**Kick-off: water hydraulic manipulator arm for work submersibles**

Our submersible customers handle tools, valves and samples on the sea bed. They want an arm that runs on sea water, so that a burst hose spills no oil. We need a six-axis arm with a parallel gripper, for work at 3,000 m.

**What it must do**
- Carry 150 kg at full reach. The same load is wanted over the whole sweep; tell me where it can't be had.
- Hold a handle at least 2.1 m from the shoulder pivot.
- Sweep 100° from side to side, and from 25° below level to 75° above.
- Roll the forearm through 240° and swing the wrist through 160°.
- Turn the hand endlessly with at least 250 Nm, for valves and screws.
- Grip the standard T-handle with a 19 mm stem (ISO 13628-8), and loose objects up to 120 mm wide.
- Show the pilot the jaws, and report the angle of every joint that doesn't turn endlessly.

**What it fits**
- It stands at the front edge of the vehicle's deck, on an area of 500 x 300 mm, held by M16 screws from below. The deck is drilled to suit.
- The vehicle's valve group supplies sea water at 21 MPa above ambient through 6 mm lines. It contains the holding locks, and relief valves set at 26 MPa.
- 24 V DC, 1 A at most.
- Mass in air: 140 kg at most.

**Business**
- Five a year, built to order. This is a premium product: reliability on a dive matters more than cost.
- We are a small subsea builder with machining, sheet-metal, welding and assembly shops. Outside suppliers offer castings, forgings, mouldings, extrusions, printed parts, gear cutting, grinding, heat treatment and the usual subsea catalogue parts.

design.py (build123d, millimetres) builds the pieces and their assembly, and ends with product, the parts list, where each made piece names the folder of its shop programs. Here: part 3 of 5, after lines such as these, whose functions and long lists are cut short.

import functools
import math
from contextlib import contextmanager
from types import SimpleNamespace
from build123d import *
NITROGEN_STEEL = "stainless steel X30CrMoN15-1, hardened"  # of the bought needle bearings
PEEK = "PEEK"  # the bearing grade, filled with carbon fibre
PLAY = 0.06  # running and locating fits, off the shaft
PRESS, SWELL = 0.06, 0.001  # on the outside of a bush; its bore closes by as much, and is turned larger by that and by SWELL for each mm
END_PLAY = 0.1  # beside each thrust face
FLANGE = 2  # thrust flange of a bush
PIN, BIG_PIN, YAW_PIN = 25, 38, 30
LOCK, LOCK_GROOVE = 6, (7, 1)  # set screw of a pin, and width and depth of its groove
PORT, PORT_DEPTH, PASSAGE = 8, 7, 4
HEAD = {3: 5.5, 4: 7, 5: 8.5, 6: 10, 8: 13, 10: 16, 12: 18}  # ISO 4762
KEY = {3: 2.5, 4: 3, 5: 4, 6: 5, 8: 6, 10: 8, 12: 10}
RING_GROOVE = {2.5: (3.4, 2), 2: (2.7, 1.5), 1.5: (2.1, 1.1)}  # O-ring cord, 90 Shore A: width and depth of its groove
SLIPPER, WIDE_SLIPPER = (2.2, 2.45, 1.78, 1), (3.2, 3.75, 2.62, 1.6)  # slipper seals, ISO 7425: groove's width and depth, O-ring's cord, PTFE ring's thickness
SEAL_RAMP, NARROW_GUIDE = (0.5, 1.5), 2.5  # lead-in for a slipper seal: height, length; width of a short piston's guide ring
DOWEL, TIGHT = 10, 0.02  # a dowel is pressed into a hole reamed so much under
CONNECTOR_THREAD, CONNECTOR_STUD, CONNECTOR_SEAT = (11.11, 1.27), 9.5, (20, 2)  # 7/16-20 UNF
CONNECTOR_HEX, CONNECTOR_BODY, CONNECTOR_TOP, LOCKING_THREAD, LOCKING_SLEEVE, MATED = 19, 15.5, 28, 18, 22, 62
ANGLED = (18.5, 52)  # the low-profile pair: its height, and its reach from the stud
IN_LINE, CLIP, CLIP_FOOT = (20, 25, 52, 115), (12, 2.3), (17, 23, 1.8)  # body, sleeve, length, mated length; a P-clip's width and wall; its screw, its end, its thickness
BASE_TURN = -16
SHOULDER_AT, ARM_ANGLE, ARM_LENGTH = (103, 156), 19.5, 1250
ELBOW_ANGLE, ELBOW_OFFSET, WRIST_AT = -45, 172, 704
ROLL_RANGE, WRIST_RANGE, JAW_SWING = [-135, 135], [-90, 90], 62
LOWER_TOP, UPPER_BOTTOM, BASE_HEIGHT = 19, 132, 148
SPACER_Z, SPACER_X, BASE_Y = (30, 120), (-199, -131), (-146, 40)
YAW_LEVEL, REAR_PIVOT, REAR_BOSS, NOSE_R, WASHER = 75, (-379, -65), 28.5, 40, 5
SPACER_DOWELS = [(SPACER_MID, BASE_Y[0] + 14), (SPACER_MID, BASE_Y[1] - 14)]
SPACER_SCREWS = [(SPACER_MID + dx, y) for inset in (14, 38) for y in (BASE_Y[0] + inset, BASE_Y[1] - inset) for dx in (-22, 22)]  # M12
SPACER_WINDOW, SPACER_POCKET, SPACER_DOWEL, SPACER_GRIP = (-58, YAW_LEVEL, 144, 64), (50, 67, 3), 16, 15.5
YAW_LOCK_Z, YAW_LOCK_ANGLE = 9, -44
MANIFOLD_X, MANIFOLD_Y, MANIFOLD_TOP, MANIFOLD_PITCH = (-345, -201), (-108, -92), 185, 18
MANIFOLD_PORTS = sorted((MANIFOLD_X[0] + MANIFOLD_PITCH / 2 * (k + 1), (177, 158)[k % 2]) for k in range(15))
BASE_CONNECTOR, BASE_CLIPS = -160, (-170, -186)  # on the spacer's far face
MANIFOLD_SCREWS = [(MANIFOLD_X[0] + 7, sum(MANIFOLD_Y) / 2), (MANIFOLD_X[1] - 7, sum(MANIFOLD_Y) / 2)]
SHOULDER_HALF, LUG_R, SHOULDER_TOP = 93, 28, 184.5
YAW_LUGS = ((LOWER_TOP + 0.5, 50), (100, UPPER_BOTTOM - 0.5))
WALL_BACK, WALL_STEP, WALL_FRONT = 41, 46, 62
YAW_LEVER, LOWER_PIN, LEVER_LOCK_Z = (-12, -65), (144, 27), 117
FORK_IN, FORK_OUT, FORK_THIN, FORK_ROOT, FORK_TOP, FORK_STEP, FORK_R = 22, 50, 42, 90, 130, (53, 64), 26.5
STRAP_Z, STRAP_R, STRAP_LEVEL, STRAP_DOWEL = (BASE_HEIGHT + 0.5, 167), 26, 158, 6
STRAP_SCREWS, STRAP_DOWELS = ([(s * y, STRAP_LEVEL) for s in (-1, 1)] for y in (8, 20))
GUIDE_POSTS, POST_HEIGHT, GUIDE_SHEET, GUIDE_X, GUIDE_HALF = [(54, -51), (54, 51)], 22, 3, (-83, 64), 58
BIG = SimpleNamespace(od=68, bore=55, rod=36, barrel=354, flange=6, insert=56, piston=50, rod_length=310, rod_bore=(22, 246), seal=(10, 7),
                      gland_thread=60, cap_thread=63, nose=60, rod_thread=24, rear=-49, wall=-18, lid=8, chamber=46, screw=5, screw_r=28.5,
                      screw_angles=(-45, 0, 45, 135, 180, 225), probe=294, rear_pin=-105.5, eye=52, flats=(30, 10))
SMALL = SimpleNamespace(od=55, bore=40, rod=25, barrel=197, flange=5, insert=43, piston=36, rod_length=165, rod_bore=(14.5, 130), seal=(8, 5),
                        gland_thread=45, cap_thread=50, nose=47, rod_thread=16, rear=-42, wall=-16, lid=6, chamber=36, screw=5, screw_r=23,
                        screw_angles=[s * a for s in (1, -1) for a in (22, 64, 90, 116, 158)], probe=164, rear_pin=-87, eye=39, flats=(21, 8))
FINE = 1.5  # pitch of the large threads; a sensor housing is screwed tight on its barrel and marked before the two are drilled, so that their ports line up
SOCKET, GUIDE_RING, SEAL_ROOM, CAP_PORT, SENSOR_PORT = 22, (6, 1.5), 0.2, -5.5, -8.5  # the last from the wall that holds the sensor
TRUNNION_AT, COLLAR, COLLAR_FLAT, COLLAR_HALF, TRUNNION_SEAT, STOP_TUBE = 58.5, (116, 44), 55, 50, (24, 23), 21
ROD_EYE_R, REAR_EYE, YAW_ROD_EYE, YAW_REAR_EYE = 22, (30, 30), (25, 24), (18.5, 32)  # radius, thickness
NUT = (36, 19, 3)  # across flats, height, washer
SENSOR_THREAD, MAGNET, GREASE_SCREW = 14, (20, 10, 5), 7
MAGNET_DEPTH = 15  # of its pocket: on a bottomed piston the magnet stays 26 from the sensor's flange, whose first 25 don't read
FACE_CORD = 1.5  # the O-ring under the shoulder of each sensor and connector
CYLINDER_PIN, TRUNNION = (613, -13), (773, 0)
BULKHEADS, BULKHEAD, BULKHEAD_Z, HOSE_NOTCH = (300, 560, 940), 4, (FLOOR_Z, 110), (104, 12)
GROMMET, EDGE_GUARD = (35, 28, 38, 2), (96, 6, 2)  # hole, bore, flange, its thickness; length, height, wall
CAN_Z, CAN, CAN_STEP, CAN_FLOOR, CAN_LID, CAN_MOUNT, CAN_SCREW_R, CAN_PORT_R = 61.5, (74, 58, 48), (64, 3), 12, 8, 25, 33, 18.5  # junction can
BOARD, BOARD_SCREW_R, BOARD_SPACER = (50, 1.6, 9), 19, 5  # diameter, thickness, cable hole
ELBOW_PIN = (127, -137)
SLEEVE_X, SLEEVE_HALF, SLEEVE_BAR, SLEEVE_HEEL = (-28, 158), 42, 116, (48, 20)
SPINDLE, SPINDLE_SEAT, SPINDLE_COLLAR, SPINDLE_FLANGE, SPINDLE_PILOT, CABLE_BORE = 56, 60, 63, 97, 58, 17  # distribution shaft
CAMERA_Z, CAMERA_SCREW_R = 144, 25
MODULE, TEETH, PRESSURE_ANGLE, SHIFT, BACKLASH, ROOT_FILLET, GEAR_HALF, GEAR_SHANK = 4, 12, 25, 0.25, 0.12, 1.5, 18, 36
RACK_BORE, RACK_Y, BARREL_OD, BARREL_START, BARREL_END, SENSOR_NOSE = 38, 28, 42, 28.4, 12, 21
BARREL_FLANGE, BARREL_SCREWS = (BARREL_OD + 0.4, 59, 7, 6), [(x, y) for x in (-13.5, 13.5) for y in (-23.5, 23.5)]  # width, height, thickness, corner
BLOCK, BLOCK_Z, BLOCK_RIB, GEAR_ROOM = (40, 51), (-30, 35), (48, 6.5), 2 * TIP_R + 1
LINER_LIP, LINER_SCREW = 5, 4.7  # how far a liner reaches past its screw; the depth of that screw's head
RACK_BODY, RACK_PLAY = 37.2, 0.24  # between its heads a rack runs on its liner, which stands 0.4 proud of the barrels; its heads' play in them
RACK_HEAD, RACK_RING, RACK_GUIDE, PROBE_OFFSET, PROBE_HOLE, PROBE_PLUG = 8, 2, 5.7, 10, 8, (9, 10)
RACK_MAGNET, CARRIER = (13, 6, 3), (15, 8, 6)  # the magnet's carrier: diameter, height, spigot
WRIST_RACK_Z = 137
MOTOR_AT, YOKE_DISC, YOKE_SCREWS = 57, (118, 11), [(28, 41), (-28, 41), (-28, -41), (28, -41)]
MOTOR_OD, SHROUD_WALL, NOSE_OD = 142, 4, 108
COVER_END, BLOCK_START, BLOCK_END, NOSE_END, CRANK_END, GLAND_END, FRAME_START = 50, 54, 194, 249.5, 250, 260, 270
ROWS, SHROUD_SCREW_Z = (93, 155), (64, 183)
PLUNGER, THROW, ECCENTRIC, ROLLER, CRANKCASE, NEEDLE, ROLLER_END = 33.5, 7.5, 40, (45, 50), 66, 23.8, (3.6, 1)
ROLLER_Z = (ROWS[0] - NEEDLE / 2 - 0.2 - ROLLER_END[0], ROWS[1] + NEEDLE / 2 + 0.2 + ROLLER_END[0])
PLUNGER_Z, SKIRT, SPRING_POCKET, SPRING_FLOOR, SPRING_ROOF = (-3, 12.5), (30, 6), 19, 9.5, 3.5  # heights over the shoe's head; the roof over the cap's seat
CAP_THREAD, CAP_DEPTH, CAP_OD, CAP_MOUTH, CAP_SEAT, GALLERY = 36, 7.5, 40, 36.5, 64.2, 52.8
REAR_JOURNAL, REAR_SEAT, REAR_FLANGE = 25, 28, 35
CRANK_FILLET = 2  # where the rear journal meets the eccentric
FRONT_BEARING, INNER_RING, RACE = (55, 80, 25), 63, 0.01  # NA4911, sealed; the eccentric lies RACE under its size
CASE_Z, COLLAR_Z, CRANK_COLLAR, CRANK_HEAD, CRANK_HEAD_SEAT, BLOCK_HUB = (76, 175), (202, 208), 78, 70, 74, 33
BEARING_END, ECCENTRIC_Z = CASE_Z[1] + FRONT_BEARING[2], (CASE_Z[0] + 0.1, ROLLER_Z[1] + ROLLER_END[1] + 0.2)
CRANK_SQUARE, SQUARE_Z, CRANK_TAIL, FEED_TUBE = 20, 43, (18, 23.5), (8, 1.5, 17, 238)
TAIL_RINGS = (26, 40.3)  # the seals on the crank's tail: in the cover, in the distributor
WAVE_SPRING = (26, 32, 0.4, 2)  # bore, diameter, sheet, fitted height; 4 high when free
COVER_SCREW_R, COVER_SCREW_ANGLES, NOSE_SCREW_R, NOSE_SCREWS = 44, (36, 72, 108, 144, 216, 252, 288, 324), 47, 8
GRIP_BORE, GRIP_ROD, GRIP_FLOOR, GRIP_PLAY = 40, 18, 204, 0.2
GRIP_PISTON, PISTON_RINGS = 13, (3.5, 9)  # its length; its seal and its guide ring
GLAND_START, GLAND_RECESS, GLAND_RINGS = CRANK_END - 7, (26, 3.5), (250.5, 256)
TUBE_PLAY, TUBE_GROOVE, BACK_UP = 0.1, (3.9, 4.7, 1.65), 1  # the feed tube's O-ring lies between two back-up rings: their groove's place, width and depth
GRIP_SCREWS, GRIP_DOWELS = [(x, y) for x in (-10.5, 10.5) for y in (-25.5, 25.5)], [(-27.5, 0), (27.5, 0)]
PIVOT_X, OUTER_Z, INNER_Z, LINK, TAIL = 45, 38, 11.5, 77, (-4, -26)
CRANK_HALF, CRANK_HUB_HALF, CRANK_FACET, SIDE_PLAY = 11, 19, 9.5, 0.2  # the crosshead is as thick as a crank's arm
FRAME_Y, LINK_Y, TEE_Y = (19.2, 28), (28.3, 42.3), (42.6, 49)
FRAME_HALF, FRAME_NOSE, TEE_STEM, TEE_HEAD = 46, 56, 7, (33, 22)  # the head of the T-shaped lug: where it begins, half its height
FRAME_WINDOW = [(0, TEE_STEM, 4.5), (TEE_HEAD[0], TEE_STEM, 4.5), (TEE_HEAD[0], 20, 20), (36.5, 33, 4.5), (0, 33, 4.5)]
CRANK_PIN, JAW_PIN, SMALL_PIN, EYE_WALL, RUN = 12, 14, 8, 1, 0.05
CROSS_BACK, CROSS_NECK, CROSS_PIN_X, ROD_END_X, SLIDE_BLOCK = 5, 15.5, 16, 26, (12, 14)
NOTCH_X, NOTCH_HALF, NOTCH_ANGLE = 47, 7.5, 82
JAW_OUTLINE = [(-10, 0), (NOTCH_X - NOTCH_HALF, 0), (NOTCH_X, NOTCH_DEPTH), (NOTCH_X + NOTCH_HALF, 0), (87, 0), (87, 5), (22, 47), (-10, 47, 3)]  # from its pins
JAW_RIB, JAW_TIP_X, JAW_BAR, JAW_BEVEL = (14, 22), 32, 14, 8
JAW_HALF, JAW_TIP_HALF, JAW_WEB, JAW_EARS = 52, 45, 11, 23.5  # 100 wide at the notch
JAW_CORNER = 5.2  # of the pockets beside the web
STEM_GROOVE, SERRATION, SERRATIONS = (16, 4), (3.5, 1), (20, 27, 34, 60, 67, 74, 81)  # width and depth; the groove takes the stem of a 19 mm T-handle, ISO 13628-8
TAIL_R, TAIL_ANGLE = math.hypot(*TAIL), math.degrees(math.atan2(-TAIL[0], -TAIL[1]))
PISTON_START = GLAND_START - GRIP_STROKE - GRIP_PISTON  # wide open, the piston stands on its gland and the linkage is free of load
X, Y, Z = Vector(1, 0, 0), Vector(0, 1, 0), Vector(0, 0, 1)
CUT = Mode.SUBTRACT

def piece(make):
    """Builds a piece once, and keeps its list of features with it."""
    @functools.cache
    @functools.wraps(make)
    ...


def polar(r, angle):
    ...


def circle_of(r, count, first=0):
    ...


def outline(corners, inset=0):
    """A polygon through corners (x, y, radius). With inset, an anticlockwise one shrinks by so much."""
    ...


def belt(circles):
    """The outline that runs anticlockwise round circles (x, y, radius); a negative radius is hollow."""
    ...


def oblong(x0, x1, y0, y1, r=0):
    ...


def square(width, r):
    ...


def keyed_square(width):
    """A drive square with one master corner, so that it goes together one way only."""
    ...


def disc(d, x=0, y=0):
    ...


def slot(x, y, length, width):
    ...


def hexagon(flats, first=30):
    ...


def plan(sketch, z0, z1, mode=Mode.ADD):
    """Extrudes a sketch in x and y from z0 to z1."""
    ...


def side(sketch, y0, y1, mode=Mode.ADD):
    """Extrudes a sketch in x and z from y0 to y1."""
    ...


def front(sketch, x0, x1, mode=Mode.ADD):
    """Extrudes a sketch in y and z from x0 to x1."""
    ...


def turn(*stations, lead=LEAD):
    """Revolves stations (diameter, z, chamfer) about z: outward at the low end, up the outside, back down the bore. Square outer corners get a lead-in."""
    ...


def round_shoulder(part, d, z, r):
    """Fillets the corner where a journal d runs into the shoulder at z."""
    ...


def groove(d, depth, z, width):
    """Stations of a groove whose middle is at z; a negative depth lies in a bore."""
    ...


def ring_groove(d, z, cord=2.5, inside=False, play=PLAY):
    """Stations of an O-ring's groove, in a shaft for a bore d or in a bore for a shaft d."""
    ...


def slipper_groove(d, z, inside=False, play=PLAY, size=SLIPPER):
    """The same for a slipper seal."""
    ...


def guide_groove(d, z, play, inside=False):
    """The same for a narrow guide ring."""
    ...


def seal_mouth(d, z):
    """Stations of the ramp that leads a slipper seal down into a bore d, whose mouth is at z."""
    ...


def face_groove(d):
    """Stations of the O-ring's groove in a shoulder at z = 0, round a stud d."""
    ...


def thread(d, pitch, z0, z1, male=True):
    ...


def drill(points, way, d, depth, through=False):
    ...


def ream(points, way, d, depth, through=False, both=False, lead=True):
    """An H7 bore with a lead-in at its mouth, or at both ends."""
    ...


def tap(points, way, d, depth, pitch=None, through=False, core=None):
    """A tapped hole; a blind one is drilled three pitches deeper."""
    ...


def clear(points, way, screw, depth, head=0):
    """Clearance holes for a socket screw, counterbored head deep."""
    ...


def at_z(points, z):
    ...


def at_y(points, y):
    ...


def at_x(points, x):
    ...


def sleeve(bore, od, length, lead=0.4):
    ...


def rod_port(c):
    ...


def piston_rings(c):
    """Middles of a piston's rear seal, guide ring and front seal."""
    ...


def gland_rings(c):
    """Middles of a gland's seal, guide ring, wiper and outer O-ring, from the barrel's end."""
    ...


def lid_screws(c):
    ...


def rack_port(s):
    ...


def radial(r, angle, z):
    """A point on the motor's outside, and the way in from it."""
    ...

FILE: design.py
@piece
def make_plunger_cap():
    """Its O-ring lies in the neck between thread and flange."""
    neck, root = -RING_GROOVE[2][0], CAP_MOUTH - 2 * RING_GROOVE[2][1]
    with BuildPart() as part:
        turn((0, SPRING_ROOF), (SPRING_POCKET, SPRING_ROOF), (SPRING_POCKET, -CAP_DEPTH), (CAP_THREAD, -CAP_DEPTH, 0.8), (CAP_THREAD, neck, 0), (root, neck, 0), (root, 0, 0), (CAP_OD, 0, 0), (CAP_OD, 3.5), (33, 6.5), (22, 7.5), (20, 8.5), (0, 8.5))
        thread(CAP_THREAD, FINE, -CAP_DEPTH, neck)
        drill(at_z(circle_of(6, 2), 8.5), -Z, 3, 2.5)  # for a pin spanner
    return part.part


@piece
def make_crankshaft():
    """Its eccentric is the raceway of the roller's needles, and its head the gripper's cylinder."""
    (tail, start), rear, ahead, head, bore = CRANK_TAIL, REAR_JOURNAL - PLAY, FRONT_BEARING[0] + TIGHT, CRANK_HEAD - PLAY, FEED_TUBE[0] + 3
    web, collar, shoulder = ECCENTRIC_Z[0], (COLLAR_Z[0] + END_PLAY, COLLAR_Z[1] - END_PLAY), INNER_RING - 1
    with BuildPart() as part:
        turn((bore, start, 0), (tail - PLAY, start), *slipper_groove(tail, TAIL_RINGS[0]), (tail - PLAY, SQUARE_Z + 0.3), (rear, SQUARE_Z + 0.3), (rear, web),
             (ahead, web, 0), (ahead, BEARING_END), (shoulder, BEARING_END), (shoulder, collar[0]), (CRANK_COLLAR, collar[0]), (CRANK_COLLAR, collar[1]), (head, collar[1]), (head, CRANK_END),
             *seal_mouth(GRIP_BORE, CRANK_END), (GRIP_BORE, GRIP_FLOOR), (bore, GRIP_FLOOR, 0))
        round_shoulder(part, rear, web, CRANK_FILLET)
        plan(disc(70) - disc(ECCENTRIC - RACE, THROW), web - CRANK_FILLET, ECCENTRIC_Z[1], CUT)  # across the fillet too, so that the roller slides on
        plan(disc(40) - keyed_square(CRANK_SQUARE - PLAY), SQUARE_Z, COVER_END, CUT)
        tap(at_z(GRIP_SCREWS, CRANK_END), -Z, 10, 17)
        ream(at_z(GRIP_DOWELS, CRANK_END), -Z, SMALL_PIN - TIGHT, 12)
    return part.part


@piece
def make_roller():
    """It runs on two full rows of needles, packed with grease."""
    return sleeve(ROLLER[0], ROLLER[1], ROLLER_Z[1] - ROLLER_Z[0])


@piece
def make_roller_liner():
    """It keeps the two rows of needles under their rows of plungers."""
    return sleeve(ECCENTRIC + 1, ROLLER[0] + PRESS, ROWS[1] - ROWS[0] - NEEDLE - 0.4)


@piece
def make_motor_nose():
    """The front bearing's outer ring centres it."""
    start, pilot = COLLAR_Z[1] + FLANGE, FRONT_BEARING[1] + TIGHT
    with BuildPart() as part:
        turn((pilot, BLOCK_END), (132, BLOCK_END, 0), (132, BLOCK_END + 2), (NOSE_OD, BLOCK_END + 13), (NOSE_OD, NOSE_END), (CRANK_HEAD_SEAT, NOSE_END), (CRANK_HEAD_SEAT, start), (pilot, start))
        clear(at_z(circle_of(NOSE_SCREW_R, NOSE_SCREWS, 22.5), NOSE_END), -Z, 6, NOSE_END - BLOCK_END, NOSE_END - BLOCK_END - 29)
        at, inward = radial(NOSE_OD / 2, 226, 222)
        drill([at], inward, PASSAGE, (NOSE_OD - CRANK_HEAD_SEAT) / 2 + 0.2, True)
    return part.part


@piece
def make_feed_tube():
    d, wall, start, end = FEED_TUBE
    with BuildPart() as part:
        turn((d - 2 * wall, start, 0), (d, start), (d, end), (d - 2 * wall, end, 0))
    return part.part


# ================================================================ Gripper
@piece
def make_gripper_gland():
    """Its spigot is the piston's stop; the recess keeps the rod's cross hole open there."""
    (recess, deep), (seal, guide), bore = GLAND_RECESS, GLAND_RINGS, GRIP_ROD + GRIP_PLAY
    with BuildPart() as part:
        turn((bore, GLAND_START + deep), (recess, GLAND_START + deep), (recess, GLAND_START), (GRIP_BORE - PLAY, GLAND_START), *ring_groove(GRIP_BORE, GLAND_START + 3, 2), (GRIP_BORE - PLAY, CRANK_END),
             (NOSE_OD, CRANK_END), (NOSE_OD, GLAND_END), (bore, GLAND_END), *guide_groove(GRIP_ROD, guide, GRIP_PLAY, True), *slipper_groove(GRIP_ROD, seal, True, GRIP_PLAY))
        clear(at_z(GRIP_SCREWS, GLAND_END), -Z, 10, GLAND_END - CRANK_END)
        ream(at_z(GRIP_DOWELS, GLAND_END), -Z, SMALL_PIN + RUN, GLAND_END - CRANK_END, through=True)
    return part.part


@piece
def make_gripper_piston():
    """From its rear face. The feed tube slides in its bore; a chamber round the tube and a cross hole lead that water to the rod side."""
    (tube, _, _, tube_end), (at, width, depth), (seal, guide) = FEED_TUBE, TUBE_GROOVE, PISTON_RINGS
    bore, od, d, floor, end = tube + TUBE_PLAY, GRIP_BORE - GRIP_PLAY, GRIP_ROD - PLAY, math.ceil(tube_end - GRIP_FLOOR + 1), FRAME_START + ROD_END_X - PISTON_START
    with BuildPart() as part:
        turn((0, floor), (bore, floor), *groove(bore, -0.7, GRIP_PISTON + 7.5, 16), *groove(bore, TUBE_PLAY / 2 - depth, at, width), (bore, 0), (od, 0), *slipper_groove(GRIP_BORE, seal, play=GRIP_PLAY),
             *guide_groove(GRIP_BORE, guide, GRIP_PLAY), (od, GRIP_PISTON), (d, GRIP_PISTON), (d, end - SEAL_RAMP[1]), (d - 2 * SEAL_RAMP[0], end), (0, end))
        ream([(0, d / 2, end - ROD_END_X + CROSS_PIN_X)], -Y, SMALL_PIN + RUN, d, through=True, lead=False)
        drill([(d / 2, 0, GRIP_PISTON + 1.8)], -X, 2.5, (d - bore) / 2 + 0.3, True)
    return part.part


@piece
def make_gripper_frame():
    """Along z from its flange's face, with the pins along x. The guide links' pins stand in the cheeks and in a T-shaped lug on each, in double shear."""
    flange, nose, (root, half), r = GLAND_END - FRAME_START, FRAME_NOSE, TEE_HEAD, FRAME_WINDOW[0][2]
    pins = lambda x, z: [(x, s * z, PIVOT_X) for s in (-1, 1)]
    flank = [(TEE_STEM + r + 1, -1, 0), (TEE_STEM + r + 1, 0, 0), (TEE_STEM, 0, r), (TEE_STEM, root, r), (half, root, 10), (half, nose, 10)]
    with BuildPart() as part:
        turn((GRIP_ROD + 1, flange), (NOSE_OD, flange), (NOSE_OD, nose, 0), (GRIP_ROD + 1, nose, 0))
        plan(square(120, 0), 0, nose, CUT)
        for s in (-1, 1):
            xs = lambda a, b: sorted((s * a, s * b))
            front(outline([(-FRAME_HALF, 0), (FRAME_HALF, 0), (FRAME_HALF, nose, 9), (-FRAME_HALF, nose, 9)]), *xs(*FRAME_Y))
            for up in (-1, 1):
                front(outline([(up * z, x, corner) for x, z, corner in FRAME_WINDOW]), *xs(*FRAME_Y), CUT)
            front(outline(flank + [(-y, z, corner) for y, z, corner in flank[::-1]]), *xs(FRAME_Y[1], TEE_Y[1]))
            front(oblong(-half, half, root - r, nose), *xs(FRAME_Y[1], TEE_Y[0]), CUT)
        ream(pins(FRAME_Y[1], OUTER_Z), -X, CRANK_PIN - TIGHT, 2 * FRAME_Y[1], both=True)
        for s in (-1, 1):
            ream(pins(s * TEE_Y[1], INNER_Z), -s * X, CRANK_PIN - TIGHT, TEE_Y[1] - FRAME_Y[0], through=True)
        clear(at_z(GRIP_SCREWS, 0), -Z, 10, -flange)
        ream(at_z(GRIP_DOWELS, flange), Z, SMALL_PIN + RUN, 6.3)
    return part.part

@piece
def make_crosshead():
    """A tongue between the forks of the cranks, with an open slot for each slide block; a cross pin holds it on the piston's rod."""
    rear, ahead = (PIVOT_X + TAIL[0] + s * SLIDE_BLOCK[0] / 2 for s in (-1, 1))
    root, neck = OUTER_Z - TAIL_R - SLIDE_BLOCK[1] / 2 - 0.3, CROSS_NECK
    flank = [(CROSS_BACK, neck, 1), (rear - 11, neck, 5.2), (rear - 9, 26.5, 3), (rear, 26.5, 1), (rear, root, 2.2), (ahead, root, 2.2), (ahead, 28, 1), (ahead + 6, 28, 3), (ahead + 10, 12, 10)]
    with BuildPart() as part:
        side(outline(flank + [(x, -z, r) for x, z, r in flank[::-1]]), -CRANK_HALF, CRANK_HALF)
        ream([(CROSS_BACK, 0, 0)], X, GRIP_ROD, ROD_END_X - CROSS_BACK + 0.5)
        ream([(CROSS_PIN_X, 0, neck)], -Z, SMALL_PIN - TIGHT, 2 * neck, through=True)
    return part.part


@piece
def make_slide_block():
    """It passes on half the piston's force: 10 kN, or 51 MPa on its flat and 60 on its pin."""
    x, y = (SLIDE_BLOCK[0] - PLAY) / 2, SLIDE_BLOCK[1] / 2
    with BuildPart() as part:
        plan(oblong(-x, x, -y, y, 2.5), -CRANK_HALF, CRANK_HALF)
        ream([(0, 0, CRANK_HALF)], -Z, SMALL_PIN + RUN, 2 * CRANK_HALF, both=True)
    return part.part


@piece
def make_bell_crank():
    """Wide at its two hubs. Its tail is forked over the crosshead, and the fork's floor has a facet for each end of the swing."""
    eye, fork = (LINK, 2, 11), CRANK_HALF + SIDE_PLAY
    with BuildPart() as part:
        side(belt([(0, 0, 13), (-10, -17, 13), (*TAIL, 10), (34, -28.5, -24), (LINK - 13, -10.5, -6), eye]), -CRANK_HUB_HALF, CRANK_HUB_HALF)
        for s in (-1, 1):
            side(outline([(12, 20), (12, -6.5, 4.5), (30, -6.5), (30, -20), (100, -20), (100, 20)]), *sorted((s * CRANK_HALF, s * CRANK_HUB_HALF)), CUT)
            side(slot(LINK / 2 + 0.5, 4, LINK - 26, 9), *sorted((s * (CRANK_HALF - 2), s * CRANK_HALF)), CUT)
        side(disc(2 * eye[2], *eye[:2]), -CRANK_HUB_HALF, CRANK_HUB_HALF)
        for angle in (0, -JAW_SWING):
            side(Rot(0, 0, angle) * oblong(-40, 40, -50, -CRANK_FACET), -fork, fork, CUT)
        for at, d in (((0, 0), CRANK_PIN + 2 * EYE_WALL), (TAIL, SMALL_PIN - TIGHT), ((LINK, 0), CRANK_PIN + 2 * EYE_WALL)):
            ream(at_y([at], CRANK_HUB_HALF), -Y, d, 2 * CRANK_HUB_HALF, both=True)
    return part.part


@piece
def make_guide_link():
    """With the widest object at the jaws' tips it pulls with 14 kN, which is 84 MPa on its rear bush."""
    half, thick = 5.5, LINK_Y[1] - LINK_Y[0]
    with BuildPart() as part:
        side(belt([(0, 0, 10.5), (12, -half - 4.5, -4.5), (LINK - 12.5, -half - 4.5, -4.5), (LINK, 0, 11), (LINK - 12.5, half + 4.5, -4.5), (12, half + 4.5, -4.5)]), 0, thick)
        for x, d in ((0, CRANK_PIN), (LINK, JAW_PIN)):
            ream([(x, 0, 0)], Y, d + 2 * EYE_WALL, thick, both=True)
    return part.part


@piece
def make_jaw():
    (rib, ahead), tip, back, top, cheek, ears = JAW_RIB, JAW_OUTLINE[4][0], JAW_OUTLINE[-1][1], 60, FRAME_Y[1], CRANK_HUB_HALF + SIDE_PLAY
    with BuildPart() as part:
        side(outline(JAW_OUTLINE), -JAW_HALF, JAW_HALF)
        side(oblong(-20, rib, -1, top), -CRANK_HALF - SIDE_PLAY, CRANK_HALF + SIDE_PLAY, CUT)
        front(oblong(-ears, ears, JAW_EARS, top, 4.2), -20, rib, CUT)
        for s in (-1, 1):
            for area, y in ((oblong(-20, rib, -1, top), cheek), (oblong(ahead, 100, JAW_BAR, top, JAW_CORNER), JAW_WEB)):
                side(area, *sorted((s * y, s * JAW_HALF)), CUT)
            plan(outline([(JAW_TIP_X, s * JAW_HALF), (tip, s * JAW_TIP_HALF), (tip, s * JAW_HALF)]), -1, top, CUT)
            front(outline([(s * JAW_HALF, back - JAW_BEVEL), (s * JAW_HALF, back), (s * (JAW_HALF - JAW_BEVEL), back)]), rib, ahead, CUT)
        plan(oblong(NOTCH_X, 100, -STEM_GROOVE[0] / 2, STEM_GROOVE[0] / 2), -1, STEM_GROOVE[1], CUT)
        for x in SERRATIONS:
            plan(belt([(x, s * (JAW_TIP_HALF - 4), SERRATION[0] / 2) for s in (-1, 1)]), -1, SERRATION[1], CUT)
        for z, d in ((OUTER_Z, CRANK_PIN), (INNER_Z, JAW_PIN)):
            ream([(0, cheek, z)], -Y, d - TIGHT, 2 * cheek, both=True)
    return part.part


# ================================================================ Bought parts
STUD, FITTING_TOP, LEG_Z, LEG, LONG_LEG = 6, 19, 13, 20, 40


@piece
def make_screw(kind, d, length):
    """Socket screws: ISO 4762 cap, ISO 7380 button, ISO 10642 countersunk, ISO 4026 set."""
    tip, dome = [(0, -length), (d, -length, 0.1 * d)], {4: 7.6, 5: 9.5, 6: 10.5, 8: 14}.get(d)
    with BuildPart() as part:
        if kind == "ISO4762":
            top, key = d, KEY[d]
            turn(*tip, (d, 0), (HEAD[d], 0, 0), (HEAD[d], top, 0.08 * d), (0, top))
        elif kind == "ISO7380":
            top, key = 0.55 * d, KEY[d] - 1
            turn(*tip, (d, 0), (dome, 0, 0), (dome, 0.15 * top), (0.82 * dome, 0.6 * top), (0.45 * dome, top), (0, top))
        elif kind == "ISO10642":
            top, key = 0, KEY[d] - 1
            turn(*tip, (d, -0.62 * d), (2.24 * d, 0), (0, 0))
        else:
            top, key = 0, d / 2
            turn(*tip, (d, 0, 0), (0, 0))
        plan(hexagon(key), top - 0.4 * d, top, CUT)
    return part.part


@piece
def make_dowel(d, length):
    with BuildPart() as part:
        turn((0, 0), (d, 0, 0.1 * d), (d, length, 0.1 * d), (0, length))
    return part.part


@piece
def make_o_ring(bore, cord):
    with BuildPart() as part:
        Torus((bore + cord) / 2, cord / 2)
    return part.part


@piece
def make_slipper_seal(d, size, inside):
    """A carbon-filled PTFE ring that runs on d, and the O-ring that presses it on; both stand proud as they do before fitting."""
    (width, depth, cord, thick), way = size, 1 if inside else -1
    face = d / 2 - way * (cord + thick - depth) / 2
    with BuildPart() as part:
        revolve(Plane.XZ * oblong(*sorted((face, face + way * (thick + 0.1))), 0.1 - width / 2, width / 2 - 0.1), Axis.Z)
        Torus(face + way * (thick + cord / 2), cord / 2)
    return part.part


@piece
def make_u_cup(bore, od, h):
    """Heel at z = 0, lips toward +z, standing 0.5 proud as they do before fitting."""
    w = od - bore
    with BuildPart() as part:
        turn((bore + 0.07 * w, 0), (od - 0.07 * w, 0), (od - 0.05 * w, 0.4 * h), (od + 1, 0.8 * h), (od - 0.08 * w, h), (od - 0.38 * w, h), (bore + w / 2, 0.55 * h), (bore + 0.38 * w, h),
             (bore + 0.08 * w, h), (bore - 1, 0.8 * h), (bore + 0.05 * w, 0.4 * h), lead=0)
    return part.part


@piece
def make_ring(bore, od, h):
    with BuildPart() as part:
        turn((bore, 0), (od, 0), (od, h), (bore, h), lead=0)
    return part.part


@piece
def make_wave_spring():
    bore, od, sheet, height = WAVE_SPRING
    rim = lambda d: Edge.make_spline([(*polar(d / 2, a), (height - sheet) / 2 * (1 + math.cos(math.radians(3 * a)))) for a in range(0, 360, 10)], periodic=True)
    with BuildPart() as part:
        extrude(Face.make_surface_from_curves(rim(bore), rim(od)), sheet, Z)
    return part.part


@piece
def make_circlip():
    """A spiral ring of two turns, without lugs."""
    with BuildPart() as part:
        plan(disc(63) - disc(SPINDLE - 3), 0, 2)
        plan(oblong(-40, 0, -8, 8), 1, 2, CUT)
    return part.part


@piece
def make_lock_nut():
    with BuildPart() as part:
        plan(hexagon(NUT[0]), 4, NUT[1])
        turn((BIG.rod_thread, 0), (NUT[0] - 0.5, 0), (NUT[0] - 0.5, 4), (BIG.rod_thread, 4), lead=0)
        plan(disc(BIG.rod_thread), 0, NUT[1], CUT)
        thread(BIG.rod_thread, FINE, 0, NUT[1], male=False)
    return part.part


@piece
def make_fitting(*legs):
    """Compression fitting for 6 mm line on an M8x1 taper stud: straight, or with legs of these lengths along x, which swivel on the stud."""
    with BuildPart() as part:
        turn((0, -STUD), (PORT, -STUD), (PORT, 0.5, 0), (10, 0.5, 0), (10, FITTING_TOP, 0), (0, FITTING_TOP))
        thread(PORT, 1, 0, -STUD)
        plan(hexagon(12), 1, 6)
        if not legs:
            plan(hexagon(12), 9, FITTING_TOP - 1)
        for leg in legs:
            s = math.copysign(1, leg)
            front(disc(9, 0, LEG_Z), *sorted((0, leg)))
            for nut in range(11, abs(leg), 20):
                front(Pos(0, LEG_Z) * hexagon(12, 0), *sorted((s * nut, s * (nut + 8))))
            front(disc(PASSAGE, 0, LEG_Z), *sorted((0, leg)), CUT)
        plan(disc(PASSAGE + 0.2), -STUD, LEG_Z + 2.5 if legs else FITTING_TOP, CUT)
    return part.part


@piece
def make_connector(angled):
    """Bulkhead connector: straight, with the thread for its plug's locking sleeve, or low and angled, with its plug strapped on."""
    (d, pitch), foot, (high, reach) = CONNECTOR_THREAD, CONNECTOR_HEX - 0.5, ANGLED
    body = [(0, 2.5)] if angled else [(foot, 10, 0), (CONNECTOR_BODY, 10), (CONNECTOR_BODY, 12), (LOCKING_THREAD, 12), (LOCKING_THREAD, 21), (CONNECTOR_BODY, 21), (CONNECTOR_BODY, CONNECTOR_TOP), (0, CONNECTOR_TOP)]
    with BuildPart() as part:
        turn((0, -CONNECTOR_STUD), (d, -CONNECTOR_STUD), (d, 0, 0), *face_groove(round(d)), (foot, 0, 0), (foot, 2.5, 0), *body)
        thread(d, pitch, 0, -CONNECTOR_STUD)
        if angled:
            plan(oblong(-foot / 2, 36, -foot / 2, foot / 2, 4), 2.5, high)
            front(disc(8, 0, (high + 2.5) / 2), 36, reach)
        else:
            plan(hexagon(CONNECTOR_HEX), 2.5, 9.5)
            thread(LOCKING_THREAD, FINE, 21, 12)
    return part.part


@piece
def make_cable_plug():
    """Moulded on to its cable; its locking sleeve is drawn as one with it"""
    with BuildPart() as part:
        turn((0, CONNECTOR_TOP), (LOCKING_THREAD, CONNECTOR_TOP), (LOCKING_THREAD, 13), (LOCKING_SLEEVE, 13), (LOCKING_SLEEVE, 41, 2), (CONNECTOR_BODY - 2, 41), (CONNECTOR_BODY - 2, 48), (7, MATED), (0, MATED))
        thread(LOCKING_THREAD, FINE, 13, 24, male=False)
    return part.part


@piece
def make_base_connector():
    """From the root of its moulded Y tail, mated with the plug and locking sleeve of the controller's cable."""
    body, sleeve_d, length, mated = IN_LINE
    with BuildPart() as part:
        turn((0, 0), (body, 0, 2), (body, length - 10), (sleeve_d, length - 10), (sleeve_d, length + 25, 2), (body - 2, length + 25), (body - 2, mated - 22), (10, mated), (0, mated))
    return part.part


@piece
def make_p_clip():
    """Its band and its rubber liner are drawn as one"""
    (width, wall), (screw, end, thick), d = CLIP, CLIP_FOOT, IN_LINE[0]
    with BuildPart() as part:
        side(disc(d + 2 * wall, 0, d / 2 + wall) + oblong(0, end, 0, thick), -width / 2, width / 2)
        side(disc(d, 0, d / 2 + wall), -width, width, CUT)
        plan(disc(5.3, screw), 0, thick, CUT)
    return part.part


@piece
def make_plug():
    with BuildPart() as part:
        turn((0, -6.5), (10, -6.5), (10, 0, 0), (0, 0))
        thread(10, 1, 0, -6.5)
        plan(hexagon(5), -4, 0, CUT)
    return part.part


@piece
def make_expander(d, length):
    """A sleeve that its ball has spread into the wall."""
    with BuildPart() as part:
        turn((0, 0), (d + 0.04, 0, 0.3), (d + 0.04, length, 0), (0.75 * d, length, 0), (0.75 * d, length - 0.4), (0, length - 0.4))
    return part.part


@piece
def make_grommet(panel):
    hole, bore, od, lip = GROMMET
    with BuildPart() as part:
        turn((bore, -lip), (od, -lip), (od, 0, 0), (hole, 0), (hole, panel), (od, panel, 0), (od, panel + lip), (bore, panel + lip))
    return part.part


@piece
def make_edge_guard():
    length, height, wall = EDGE_GUARD
    with BuildPart() as part:
        side(outline([(-wall, wall - height), (BULKHEAD + wall, wall - height), (BULKHEAD + wall, wall, wall), (-wall, wall, wall)]), -length / 2, length / 2)
        side(oblong(0, BULKHEAD, -height, 0), -length, length, CUT)
    return part.part


@piece
def make_probe(d, pitch, stud, head, height, probe, length):
    """Magnetostrictive sensor: head above z = 0, stud and probe below."""
    with BuildPart() as part:
        turn((0, -length), (probe, -length), (probe, -stud), (d, -stud), (d, 0), *face_groove(d), (head - 1, 0, 0), (head - 1, height), (0, height))
        thread(d, pitch, 0, -stud)
        plan(hexagon(head), 1.5, 6)
    return part.part


@piece
def make_camera():
    with BuildPart() as part:
        turn((0, -14), (12, -14), (12, 0), (58, 0), (58, 4), (39, 4), (39, 10), (36, 13), (36, 31), (42, 36), (42, 56), (45, 57), (45, 63), (36, 63), (36, 61), (0, 61))
        for s in (-1, 1):
            front(oblong(-30, 30, 13, 31), *sorted((s * 15, s * 30)), CUT)
        tap(at_z(circle_of(CAMERA_SCREW_R, 4, 45), 0), Z, 4, 4, through=True)
    return part.part


# ================================================================ Where each copy stands, in the order of assembly
BASE = Rot(0, 0, BASE_TURN)
ARM = Pos(SHOULDER_AT[0], 0, SHOULDER_AT[1]) * Rot(0, -ARM_ANGLE, 0)
FORE = ARM * Pos(ARM_LENGTH, 0, 0) * Rot(0, -ELBOW_ANGLE, 0) * Pos(0, 0, ELBOW_OFFSET)
WRIST = FORE * Pos(WRIST_AT, 0, 0)
GRIP = WRIST * Pos(MOTOR_AT + FRAME_START, 0, 0)
WORLD = Location()


def point(frame, at):
    return (frame * Pos(Vector(at))).position


def heading(frame, way):
    return (point(frame, way) - frame.position).normalized()


def stand(frame, at, z=Z, x=None):
    """A place at that point of the frame, with its z, and its x if that matters, along the frame's directions."""
    return frame * Plane(Vector(at), x_dir=x, z_dir=z).location


def aimed(rear, ahead, c, rear_at, ports):
    """A cylinder's frame between its two pins, with x toward its ports."""
    way = (ahead - rear).normalized()
    return stand(WORLD, rear - way * rear_at, way, ports or Z.cross(way)), rear_at + (ahead - rear).length - c.eye


YAW_ANCHOR, YAW_ROD_AT = point(BASE, (*REAR_PIVOT, YAW_LEVEL)), Vector(*YAW_LEVER, YAW_LEVEL)
SHOULDER_ANCHOR, SHOULDER_ROD_AT = point(ARM, *at_y([CYLINDER_PIN], 0)), Vector(*at_y([LOWER_PIN], 0))
ELBOW_ANCHOR, ELBOW_ROD_AT = point(ARM, *at_y([TRUNNION], 0)), point(FORE, *at_y([ELBOW_PIN], 0))
YAW_CYLINDER, YAW_ROD_END = aimed(YAW_ANCHOR, YAW_ROD_AT, SMALL, SMALL.rear_pin, None)
SHOULDER_CYLINDER, SHOULDER_ROD_END = aimed(SHOULDER_ANCHOR, SHOULDER_ROD_AT, BIG, BIG.rear_pin, Y)
ELBOW_CYLINDER, ELBOW_ROD_END = aimed(ELBOW_ANCHOR, ELBOW_ROD_AT, BIG, TRUNNION_AT, Y)
SPINDLE_AXIS = stand(FORE, (0, 0, 0), X, -Z)
ROLL_BLOCK = SPINDLE_AXIS * Pos(0, 0, SLEEVE_X[0] - BLOCK_Z[1])
WRIST_BLOCK = stand(WRIST, (0, 0, WRIST_RACK_Z), -Z, -X)
MOTOR = stand(WRIST, (MOTOR_AT, 0, 0), X, Y)
JUNCTION = stand(ARM, (BULKHEADS[0] + BULKHEAD, 0, CAN_Z), X, Y)

PLACES, BOUGHT, BODIES, JOINS, SPRINGS, MARKS, STEPS = {}, {}, {}, [], [], {}, [[]]


def step(copies, way, travel):
    STEPS[-1].append({"put": copies, "from": [round(v, 6) for v in way], "travel": travel})


def along(*moves):
    """Gives the last step a way of several straight moves, from its place outward."""
    STEPS[-1][-1] = {"put": STEPS[-1][-1]["put"], "path": list(moves)}


def put(name, body, *places, way=None, travel=100, join=None):
    """Adds copies to a body, and the step that brings them: from way, or else along each one's own z. join: (copy, kind)."""
    copies, ways = [], {}
    for place in places:
        PLACES.setdefault(name, []).append(place)
        copies.append(f"{name}-{len(PLACES[name])}")
        ways.setdefault(tuple(round(v, 6) for v in (heading(place, Z) if way is None else way)), []).append(copies[-1])
    for direction, together in ways.items():
        step(together, direction, travel)
    BODIES.setdefault(body, []).extend(copies)
    JOINS.extend([copy, *join] for copy in copies if join)
    return copies[0] if len(copies) == 1 else copies


@contextmanager
def group(name, way, travel):
    """What is built aside, and then brought as one."""
    STEPS.append([])
    yield
    steps = STEPS.pop()
    steps[0] = {"put": steps[0]["put"]}
    if len(steps) == 1:
        return step(steps[0]["put"], way, travel)
    STEPS[-1].append({"group": name, "steps": steps})
    step([f"@{name}"], way, travel)


def buy(name, sold_as, *make, finish="stainless steel", material="stainless steel 316", **more):
    BOUGHT[name] = (make, {"bought": sold_as, "finish": finish, "material": material, **more})
    return name


def screws(body, d, length, frame, points, way, kind="ISO4762", **more):
    """Screws, of A4-80 unless a class is named, set with thread locker as all threads are; their heads bear at the points and look along way."""
    name = {"ISO4762": "Screw", "ISO7380": "Button screw", "ISO10642": "Countersunk screw", "ISO4026": "Set screw"}[kind]
    return put(buy(f"{name} M{d}x{length}", f"{kind} M{d}x{length}", make_screw, kind, d, length, **more), body, *(stand(frame, p, way) for p in points), travel=length + 20)


def screws_on_washers(body, length, frame, points, way, aside=None):
    """The wrist's screws: cold-worked 316L of class 109 (yield 900 MPa) on hard washers of the small series, tightened to 40 Nm."""
    put(buy("Washer M10", "ISO7092 M10", make_ring, 10.5, 18, 1.6, material="stainless steel 316, 300 HV"), body, *(stand(frame, p, way) for p in points), travel=20)
    if aside is not None:
        along(heading(frame, way) * 20, heading(frame, aside) * 60)
    screws(body, 10, length, frame, [Vector(p) + way * 1.6 for p in points], way, material="stainless steel 316, class 109")


def lock(body, frame, centre, way, d, length):
    """A set screw whose tip bears in the groove of a pin of diameter d."""
    screws(body, LOCK, length, frame, [Vector(centre) + way * (d / 2 - LOCK_GROOVE[1] + length)], way, "ISO4026")


def dowels(body, d, length, frame, points, way, inside, join):
    """Dowel pins, pressed inside deep under the points."""
    name = buy(f"Dowel {d}x{length}", f"hardened dowel pin {d} m6 x {length}, stainless 17-4PH H1025, ISO 8734", make_dowel, d, length, material="stainless steel 17-4PH, hardened", grams=round(d * d * length / 165, 1))
    return put(name, body, *(stand(frame, Vector(p) - way * inside, way) for p in points), travel=length + 20, join=(join, "press"))


def o_ring(body, frame, z, d, cord=2.5, inside=False, way=1, travel=220):
    """An O-ring in its groove, sealing in a bore d or, inside, on a shaft d."""
    bore = d if inside else d - 2 * RING_GROOVE[cord][1]
    name = buy(f"O-ring {bore:g}x{cord:g}", f"ORING {bore:g}x{cord:g}", make_o_ring, bore, cord, finish="black rubber", material="rubber NBR")
    return put(name, body, frame * Pos(0, 0, z), way=heading(frame, Z * way), travel=travel)


def slipper_seal(body, frame, z, d, inside=False, way=1, travel=220, size=SLIPPER):
    """A moving seal in its groove, running in a bore d or, inside, on a shaft d."""
    bore, od = sorted((d, d + 2 * size[1] * (1 if inside else -1)))
    name = buy(f"Slipper seal {bore:g}x{od:g}", f"double-acting {'rod' if inside else 'piston'} seal {bore:g} x {od:g} x {size[0]:g}, sliding or rotary, for water, 300 bar over a radial gap of 0.2",
               make_slipper_seal, d, size, inside, finish="black plastic", material="rubber NBR under a carbon-filled PTFE ring", grams=round(d * size[0] * size[1] / 220, 1))
    return put(name, body, frame * Pos(0, 0, z), way=heading(frame, Z * way), travel=travel)


def u_cup(body, frame, z, bore, c, lips, way):
    (w, h), od = c.seal, bore + c.seal[0]
    name = buy(f"U-cup {bore}x{od}", f"hydraulic rod seal {bore} x {od} x {h}, polyurethane u-cup with anti-extrusion ring, 600 bar", make_u_cup, bore, od, h, finish="blue plastic", material="rubber polyurethane 93 shore A", grams=round(bore * w * h / 600, 1))
    put(name, body, stand(frame, (0, 0, z - lips * (h + SEAL_ROOM) / 2), Z * lips), way=heading(frame, Z * way))


def split_ring(name, body, place):
    copy = put(name, body, place)
    STEPS[-1][-1] = {"put": [copy], "in_place": "opened"}


def guide_ring(body, frame, z, bore, od, width=GUIDE_RING[0]):
    name = buy(f"Guide ring {bore:.0f}x{od:.0f}x{width:g}", f"split guide ring {bore:.0f} x {od:.0f} x {width:g}, PEEK", make_ring, bore, od, width,
               finish="black plastic", material=PEEK, flexible=True, grams=round(od * width / 150, 1))
    split_ring(name, body, frame * Pos(0, 0, z - width / 2))


def fitting(body, mark, place, *legs):
    """A water fitting; MARKS keeps the mouth of each leg for its line."""
    shape = ("Straight", "Elbow", "Tee")[len(legs)]
    put(buy(f"{shape} fitting", f"{'swivel ' * bool(legs)}{shape.lower()} compression fitting M8x1 taper, 6 mm line, 400 bar", make_fitting, *legs, grams=15 + 8 * len(legs)), body, place, travel=30)
    MARKS[mark] = [(body, point(place, (leg, 0, LEG_Z)), heading(place, X * leg)) for leg in legs] or [(body, point(place, Z * FITTING_TOP), heading(place, Z))]


def face_sealed(name, body, place, d, title, travel):
    """A bought part that is screwed in by its stud d, down on to the O-ring in its shoulder."""
    with group(title, heading(place, Z), travel):
        put(name, body, place)
        o_ring(body, place, RING_GROOVE[FACE_CORD][1] / 2, d + 1, FACE_CORD, True, -1, travel)


def penetrator(body, mark, place, angled=False):
    """A bulkhead connector; its pigtail goes through the port first. MARKS keeps where the cable leaves its plug."""
    kind = "low profile, with keyed plug and locking strap, 3 pins" if angled else "8 pins"
    name = buy("Angled connector" if angled else "Connector", f"micro wet-mate bulkhead connector 7/16-20 UNF, {kind}, 300 V 5 A, 700 bar", make_connector, angled, finish="black rubber", grams=55 if angled else 40)
    face_sealed(name, body, place, round(CONNECTOR_THREAD[0]), f"{mark} connector", 30)
    MARKS[mark] = [(body, point(place, (ANGLED[1], 0, (ANGLED[0] + 2.5) / 2)), heading(place, X)) if angled else (body, point(place, Z * MATED), heading(place, Z))]


def plug_in(mark):
    name = buy("Cable plug", "micro wet-mate cable plug, keyed, with locking sleeve, 8 pins, 300 V 5 A, 700 bar", make_cable_plug, finish="black plastic", material="acetal (POM)", grams=18)
    body, at, way = MARKS[mark][0]
    put(name, body, stand(WORLD, at - way * MATED, way), travel=25)


def grommet(name, body, panel, place, **how):
    hole, bore, *_ = GROMMET
    put(buy(name, f"rubber grommet for a {hole} mm hole, {hole} x {bore}, {panel} mm panel", make_grommet, panel, finish="black rubber", material="rubber EPDM", grams=2 + panel, flexible=True), body, place, **how)


def expanders(body, sizes, places, seat):
    d, length = sizes
    name = buy(f"Expander plug {d}", f"ball expander sealing plug {d} x {length}, stainless, 450 bar", make_expander, d, length, grams=round(d * d * length / 170, 1))
    put(name, body, *places, travel=30, join=(seat, "crimp"))  # spread from inside


def front_bearing(crank, block, way):
    """It bears 30 kN; its C0 is 97 kN and its C 57."""
    (bore, od, h), place = FRONT_BEARING, MOTOR * Pos(0, 0, CASE_Z[1])
    sold_as = f"machined needle bearing NA4911 with inner ring and two seals, {bore} x {od} x {h}, stainless, filled with grease"
    outer = put(buy("Front bearing outer ring", sold_as, make_ring, INNER_RING + PLAY, od, h, material=NITROGEN_STEEL, grams=270), "wrist", place, way=way, travel=200, join=(block, "press"))
    inner = put(buy("Front bearing inner ring", sold_as, make_ring, bore, INNER_RING, h, material=NITROGEN_STEEL, grams=140), "hand", place, join=(crank, "press"))
    STEPS[-1].pop()
    STEPS[-1][-1]["put"] = [outer, inner]


def magnet(body, sizes, place, seat):
    od, bore, h = sizes
    put(buy(f"Ring magnet {od}", f"ring magnet {od} x {bore} x {h}, hard ferrite", make_ring, bore, od, h, finish="dark grey paint", material="ferrite", grams=round(od * od * h / 340, 1)), body, place, join=(seat, "glue"))


def bush_pair(name, body, frame, centre, way, half, seat):
    """Two flanged bushes, pressed in from both sides."""
    put(name, body, *(stand(frame, Vector(centre) + way * (s * half), way * s) for s in (1, -1)), travel=40, join=(seat, "press"))

def build_cylinder(joint, c, frame, rod_end):
    case, moving, small = f"{joint} barrel", f"{joint} rod", c is SMALL
    named = lambda part: f"Yaw {part}" if small else part.capitalize()
    ahead, back, piston_at = heading(frame, Z), heading(frame, -Z), frame * Pos(0, 0, rod_end - c.rod_length - c.piston)
    put(f"{joint.capitalize()} barrel", case, frame)
    with group(f"{joint} piston and rod", back, rod_end + 20):  # from the rear, so that no seal crosses the rod's port
        seat, (rear, guide, forward) = put(named("piston"), moving, piston_at), piston_rings(c)
        magnet(moving, MAGNET, stand(piston_at, (0, 0, MAGNET_DEPTH), -Z), seat)
        guide_ring(moving, piston_at, guide, c.bore - 2 * GUIDE_RING[1], c.bore - PLAY)
        u_cup(moving, piston_at, rear, c.bore - c.seal[0], c, -1, -1)
        u_cup(moving, piston_at, forward, c.bore - c.seal[0], c, 1, 1)
        o_ring(moving, piston_at, c.piston + 3.5, c.rod_thread + 2, 2)
        with group(f"{joint} rod", ahead, 40):
            bar = put(named("rod"), moving, piston_at * Pos(0, 0, c.piston))
            if joint == "shoulder":
                put("Stop tube", moving, piston_at * Pos(0, 0, c.piston), way=back, travel=30, join=(bar, "press"))
    with group(f"{joint} gland", ahead, 300):
        mouth, (seal, guide, wiper, static) = frame * Pos(0, 0, c.barrel), gland_rings(c)
        put(named("gland"), case, mouth)
        u_cup(case, mouth, seal, c.rod, c, -1, -1)
        guide_ring(case, mouth, guide, c.rod, c.rod + 2 * GUIDE_RING[1])
        o_ring(case, mouth, wiper, c.rod, 2, True)
        o_ring(case, mouth, static, c.bore, way=-1)
    with group(f"{joint} rod eye", ahead, 50):
        end = frame * Pos(0, 0, rod_end)
        eye = put(named("rod eye"), moving, end)
        if small:
            bush_pair("Lever bush", moving, end, Z * c.eye, Y, YAW_ROD_EYE[1] / 2, eye)
            screws(moving, 5, 8, end, [(0, -YAW_ROD_EYE[1] / 2, GREASE_SCREW)], -Y, "ISO7380")
        else:
            bush_pair("Pin bush", moving, end, Z * c.eye, X, FORK_IN - FLANGE - END_PLAY, eye)
            put(buy("Lock nut", "hexagon lock nut M24x1.5 with collar, A4", make_lock_nut, grams=85), moving, end * Pos(0, 0, NUT[2]), way=back)
            put(buy("Rod washer", "washer 24 x 35 x 3, A4", make_ring, c.rod_thread + 0.5, 35, NUT[2], grams=12), moving, end, way=back)
    with group(f"{joint} sensor housing", back, c.probe + 40):
        put(named("sensor housing"), case, frame)
        o_ring(case, frame, 4, c.nose, 2, True)
        name = buy(f"Cylinder sensor {c.probe}", f"magnetostrictive position sensor M14x1.5, rod 8 x {c.probe - c.wall}, null zone 25, dead zone 30, 24 V 1 W, 4-20 mA, 700 bar",
                   make_probe, SENSOR_THREAD, FINE, 7, 24, 16, 8, c.probe - c.wall, grams=60 + c.probe // 4)
        face_sealed(name, case, stand(frame, (0, 0, c.wall), -Z), SENSOR_THREAD, f"{joint} sensor", c.probe + 70)
        MARKS[f"{joint} pigtail"] = [[case, point(frame, (r, 0, c.wall + SENSOR_PORT)), heading(frame, X)] for r in (11.5, c.od / 2 - CONNECTOR_SEAT[1] - CONNECTOR_STUD)]
    toward_base = {"yaw": -Z, "shoulder": -Y, "elbow": Y}[joint]
    penetrator(case, f"{joint} sensor", stand(frame, (c.od / 2 - CONNECTOR_SEAT[1], 0, c.wall + SENSOR_PORT), X, toward_base), not small)
    with group(f"{joint} lid", back, 30):
        cover = put("Sensor lid" if joint == "elbow" else named("rear eye"), case, frame)
        o_ring(case, frame, c.rear + 3.5, c.chamber, 2)
    length, seats = c.lid + 8, at_z(lid_screws(c), c.rear - c.lid)
    at_waist = [at for at in seats if small and abs(at[1]) < YAW_REAR_EYE[1] / 2]
    for at in at_waist:  # these come in from the side, between eye and lid
        screws(case, c.screw, length, frame, [at], -Z)
        along(back * (length + 2), heading(frame, X * at[0]) * 20)
    screws(case, c.screw, length, frame, [at for at in seats if at not in at_waist], -Z)
    if joint != "elbow":
        bush_pair("Anchor bush" if small else "Big pin bush", case, frame, Z * c.rear_pin, Y if small else X, (YAW_REAR_EYE if small else REAR_EYE)[1] / 2, cover)
    fitting(case, f"{joint} out", stand(frame, (c.od / 2, 0, CAP_PORT), X, Y if small else toward_base), *(() if small else (LEG,)))
    fitting(case, f"{joint} in", stand(frame, (c.od / 2, 0, rod_port(c)), X, toward_base), LEG)


def build_swing_cylinder(joint, s, frame, case, output):
    """Block, racks, gear shaft and barrels. The gear is meshed while the racks' ends stand level, which times them;
    only then do the racks get their rings and seals. The barrels at +x take the hoses, and one of them the sensor."""
    title, racks = joint.capitalize(), {f"{joint} rack {k + 1}": stand(frame * Rot(0, 0, 180 * k), (0, RACK_Y, 0), X, -Y) for k in (0, 1)}
    block = put("Swing block", case, frame)
    put("Short bush", case, frame * Pos(0, 0, -GEAR_HALF - FLANGE - END_PLAY), join=(block, "press"))
    for k, (body, place) in enumerate(racks.items()):
        with group(body, heading(place, Z), 160):
            bar, end = put(f"{title} rack", body, place), place * Pos(-PROBE_OFFSET, 0, s.half)
            expanders(body, PROBE_PLUG, [stand(place, (-PROBE_OFFSET, 0, RACK_HEAD + PROBE_PLUG[1] - s.half), -Z)], bar)
            if k == 0:
                magnet(body, RACK_MAGNET, end * Pos(0, 0, CARRIER[1] - RACK_MAGNET[2]), put("Magnet carrier", body, end, join=(bar, "glue")))
            put("Rack liner", case, place, way=heading(place, (-RACK_BODY / 2, LINER_LIP, 0)), travel=30)
    screws(case, 4, 6, frame, [(0, y * RACK_Y, BLOCK_Z[0] + LINER_SCREW) for y in (1, -1)], -Z)
    put(f"{title} gear", output, frame)
    for body, place in racks.items():
        for way in (1, -1):
            guide_ring(body, place, way * (s.half - RACK_GUIDE), RACK_BORE - 2 * GUIDE_RING[1], RACK_BORE - PLAY, NARROW_GUIDE)
            slipper_seal(body, place, way * (s.half - RACK_RING), RACK_BORE, way=way, travel=30)
    for end in (-1, 1):
        for y in (1, -1):
            place, sensed = stand(frame, (0, y * RACK_Y, 0), X * end, -Y * end), end == y == 1
            put(f"{title} {'sensor ' * sensed}barrel", case, place)
            screws(case, 6, 16, place, at_z(BARREL_SCREWS, BLOCK[0] + BARREL_FLANGE[2]), Z)
            if sensed:
                top = s.reach + SENSOR_NOSE
                name = buy(f"Rack sensor {s.reach:.0f}", f"subsea magnetostrictive position sensor M10x1, rod 5 x {top:.0f}, null zone 25, dead zone 35, 24 V 1 W, 4-20 mA, 700 bar, welded head with wet-mate plug for 4000 m",
                           make_probe, 10, 1, 8, 19, 22, 5, round(top), grams=70)
                face_sealed(name, case, place * Pos(-PROBE_OFFSET, 0, top), 10, f"{joint} sensor", top + 20)
                MARKS[f"{joint} sensor"] = [(case, point(place, (-PROBE_OFFSET, 0, top + 22)), heading(place, Z))]
            else:
                put(buy("Bleed plug", "flush taper pressure plug M10x1, stainless, 400 bar", make_plug, grams=3), case, place * Pos(-PROBE_OFFSET, 0, s.reach), travel=20)
            fitting(case, f"{joint} {end} {y}", stand(place, (0, BARREL_OD / 2, rack_port(s)), Y, -Z), *((LONG_LEG, -LEG) if end > 0 else (LEG,)))


def build_base_connector():
    """The arm's harness ends in an in-line connector, which two clips hold: nothing of it has to pass a hole."""
    place = stand(BASE, (BASE_CONNECTOR, BASE_Y[1] + CLIP[1] + IN_LINE[0] / 2, YAW_LEVEL), -X)
    name = buy("Base connector", "micro wet-mate in-line connector with moulded Y tail, keyed plug and locking sleeve, 10 pins, 300 V 5 A, 700 bar", make_base_connector, finish="black rubber", material="rubber CR", grams=70)
    clip = buy("P-clip", "rubber-lined P-clip 20 x 12, DIN 3016, A4", make_p_clip, grams=10)
    with group("base connector", heading(BASE, Y), 40):
        held = put(name, "frame", place)
        for x in BASE_CLIPS[::-1]:
            put(clip, "frame", stand(BASE, (x, BASE_Y[1], YAW_LEVEL), Y, -Z), way=heading(BASE, X), travel=40, join=(held, "clamp"))
    screws("frame", 5, 10, BASE, [(x, BASE_Y[1] + CLIP_FOOT[2], YAW_LEVEL - CLIP_FOOT[0]) for x in BASE_CLIPS], Y)
    MARKS["base connector"] = [("frame", place.position, heading(place, -Z))]


def build_base():
    plate = put("Lower plate", "frame", BASE)
    STEPS[0][0] = {"put": [plate]}
    with group("spacer", Z, 50):
        spacer = put("Base spacer", "frame", BASE)
        for z, way in zip(SPACER_Z, (-Z, Z)):
            dowels("frame", SPACER_DOWEL, 2 * SPACER_DOWEL, BASE, at_z(SPACER_DOWELS, z), way, SPACER_DOWEL, spacer)
    screws("frame", 12, 30, BASE, at_z(SPACER_SCREWS, SPACER_Z[0] - SPACER_GRIP), -Z)
    put("Anchor washer", "frame", BASE * Pos(*REAR_PIVOT, SPACER_Z[0]))
    with group("shoulder", Z, 200):
        shoulder = put("Shoulder", "shoulder", WORLD)
        bush_pair("Yaw bush", "shoulder", WORLD, Z * (LOWER_TOP + UPPER_BOTTOM) / 2, Z, (UPPER_BOTTOM - LOWER_TOP) / 2 - FLANGE - END_PLAY, shoulder)
    with group("yaw cylinder", heading(YAW_CYLINDER, -Z), 450):
        build_cylinder("yaw", SMALL, YAW_CYLINDER, YAW_ROD_END)
    put("Lever pin", "shoulder", Pos(*YAW_LEVER, YAW_LUGS[0][0] + 1), travel=180)
    lock("shoulder", WORLD, (*YAW_LEVER, LEVER_LOCK_Z), -Y, PIN, 16)
    put("Anchor washer", "frame", BASE * Pos(*REAR_PIVOT, SPACER_Z[1] - WASHER))
    with group("upper plate", Z, 100):
        put("Upper plate", "frame", BASE)
        put("Hose manifold", "frame", BASE)
        screws("frame", 6, 20, BASE, at_z(MANIFOLD_SCREWS, UPPER_BOTTOM + 6), -Z)
        for k, at in enumerate(MANIFOLD_PORTS):
            for mark, y, way in zip(("supply", "base"), MANIFOLD_Y, (-Y, Y)):
                fitting("frame", f"{mark} {k}", stand(BASE, *at_y([at], y), way, Z))
    screws("frame", 12, 30, BASE, at_z(SPACER_SCREWS, SPACER_Z[1] + SPACER_GRIP), Z)
    put("Anchor pin", "frame", BASE * Pos(*REAR_PIVOT, 1), travel=170)
    lock("frame", BASE, (*REAR_PIVOT, YAW_LOCK_Z), -X, PIN, 16)
    build_base_connector()
    plug_in("yaw sensor")
    with group("strap", -X, 40):
        strap = put("Yaw strap", "shoulder", WORLD)
        put("Short bush", "shoulder", Pos(0, 0, STRAP_Z[1]), join=(strap, "press"))
        dowels("shoulder", STRAP_DOWEL, 20, WORLD, at_x(STRAP_DOWELS, WALL_STEP), X, 10, strap)
    screws("shoulder", 8, 30, WORLD, at_x(STRAP_SCREWS, WALL_FRONT), X)
    put("Yaw pin", "frame", WORLD, travel=200)
    lock("frame", BASE, (0, 0, YAW_LOCK_Z), Vector(*polar(1, YAW_LOCK_ANGLE)), YAW_PIN, 25)
    post = buy("Guide post", "spacer sleeve 8.4 x 12 x 22, A4", make_ring, 8.4, 12, POST_HEIGHT, grams=10)
    put(post, "shoulder", *(Pos(*at, SHOULDER_TOP) for at in GUIDE_POSTS))
    put("Hose guide", "shoulder", Pos(0, 0, SHOULDER_TOP + POST_HEIGHT))
    screws("shoulder", 8, 35, WORLD, at_z(GUIDE_POSTS, SHOULDER_TOP + POST_HEIGHT + GUIDE_SHEET), Z)


def build_junction():
    put("Junction can", "arm", JUNCTION)
    penetrator("arm", "trunk", stand(JUNCTION, (0, 0, 0), -Z))
    posts = circle_of(BOARD_SCREW_R, 2, 90)
    put(buy("Board spacer", "spacer sleeve 3.2 x 6 x 5, nylon", make_ring, 3.2, 6, BOARD_SPACER, finish="white plastic", material="PA6", grams=0.2), "arm", *(JUNCTION * Pos(*at, CAN_FLOOR) for at in posts))
    put("Junction board", "arm", JUNCTION * Pos(0, 0, CAN_FLOOR + BOARD_SPACER))
    screws("arm", 3, 12, JUNCTION, at_z(posts, CAN_FLOOR + BOARD_SPACER + BOARD[1]), Z)
    top = JUNCTION * Pos(0, 0, CAN[2])
    with group("junction lid", heading(top, Z), 40):
        put("Junction lid", "arm", top)
        o_ring("arm", top, -3.5, CAN[1], 2, way=-1)
        for k, at in enumerate(circle_of(CAN_PORT_R, 4, 45)):
            penetrator("arm", f"junction {k}", top * Pos(*at, CAN_LID))
    screws("arm", 4, 16, top, at_z(circle_of(CAN_SCREW_R, 4, 0), CAN_LID), Z)
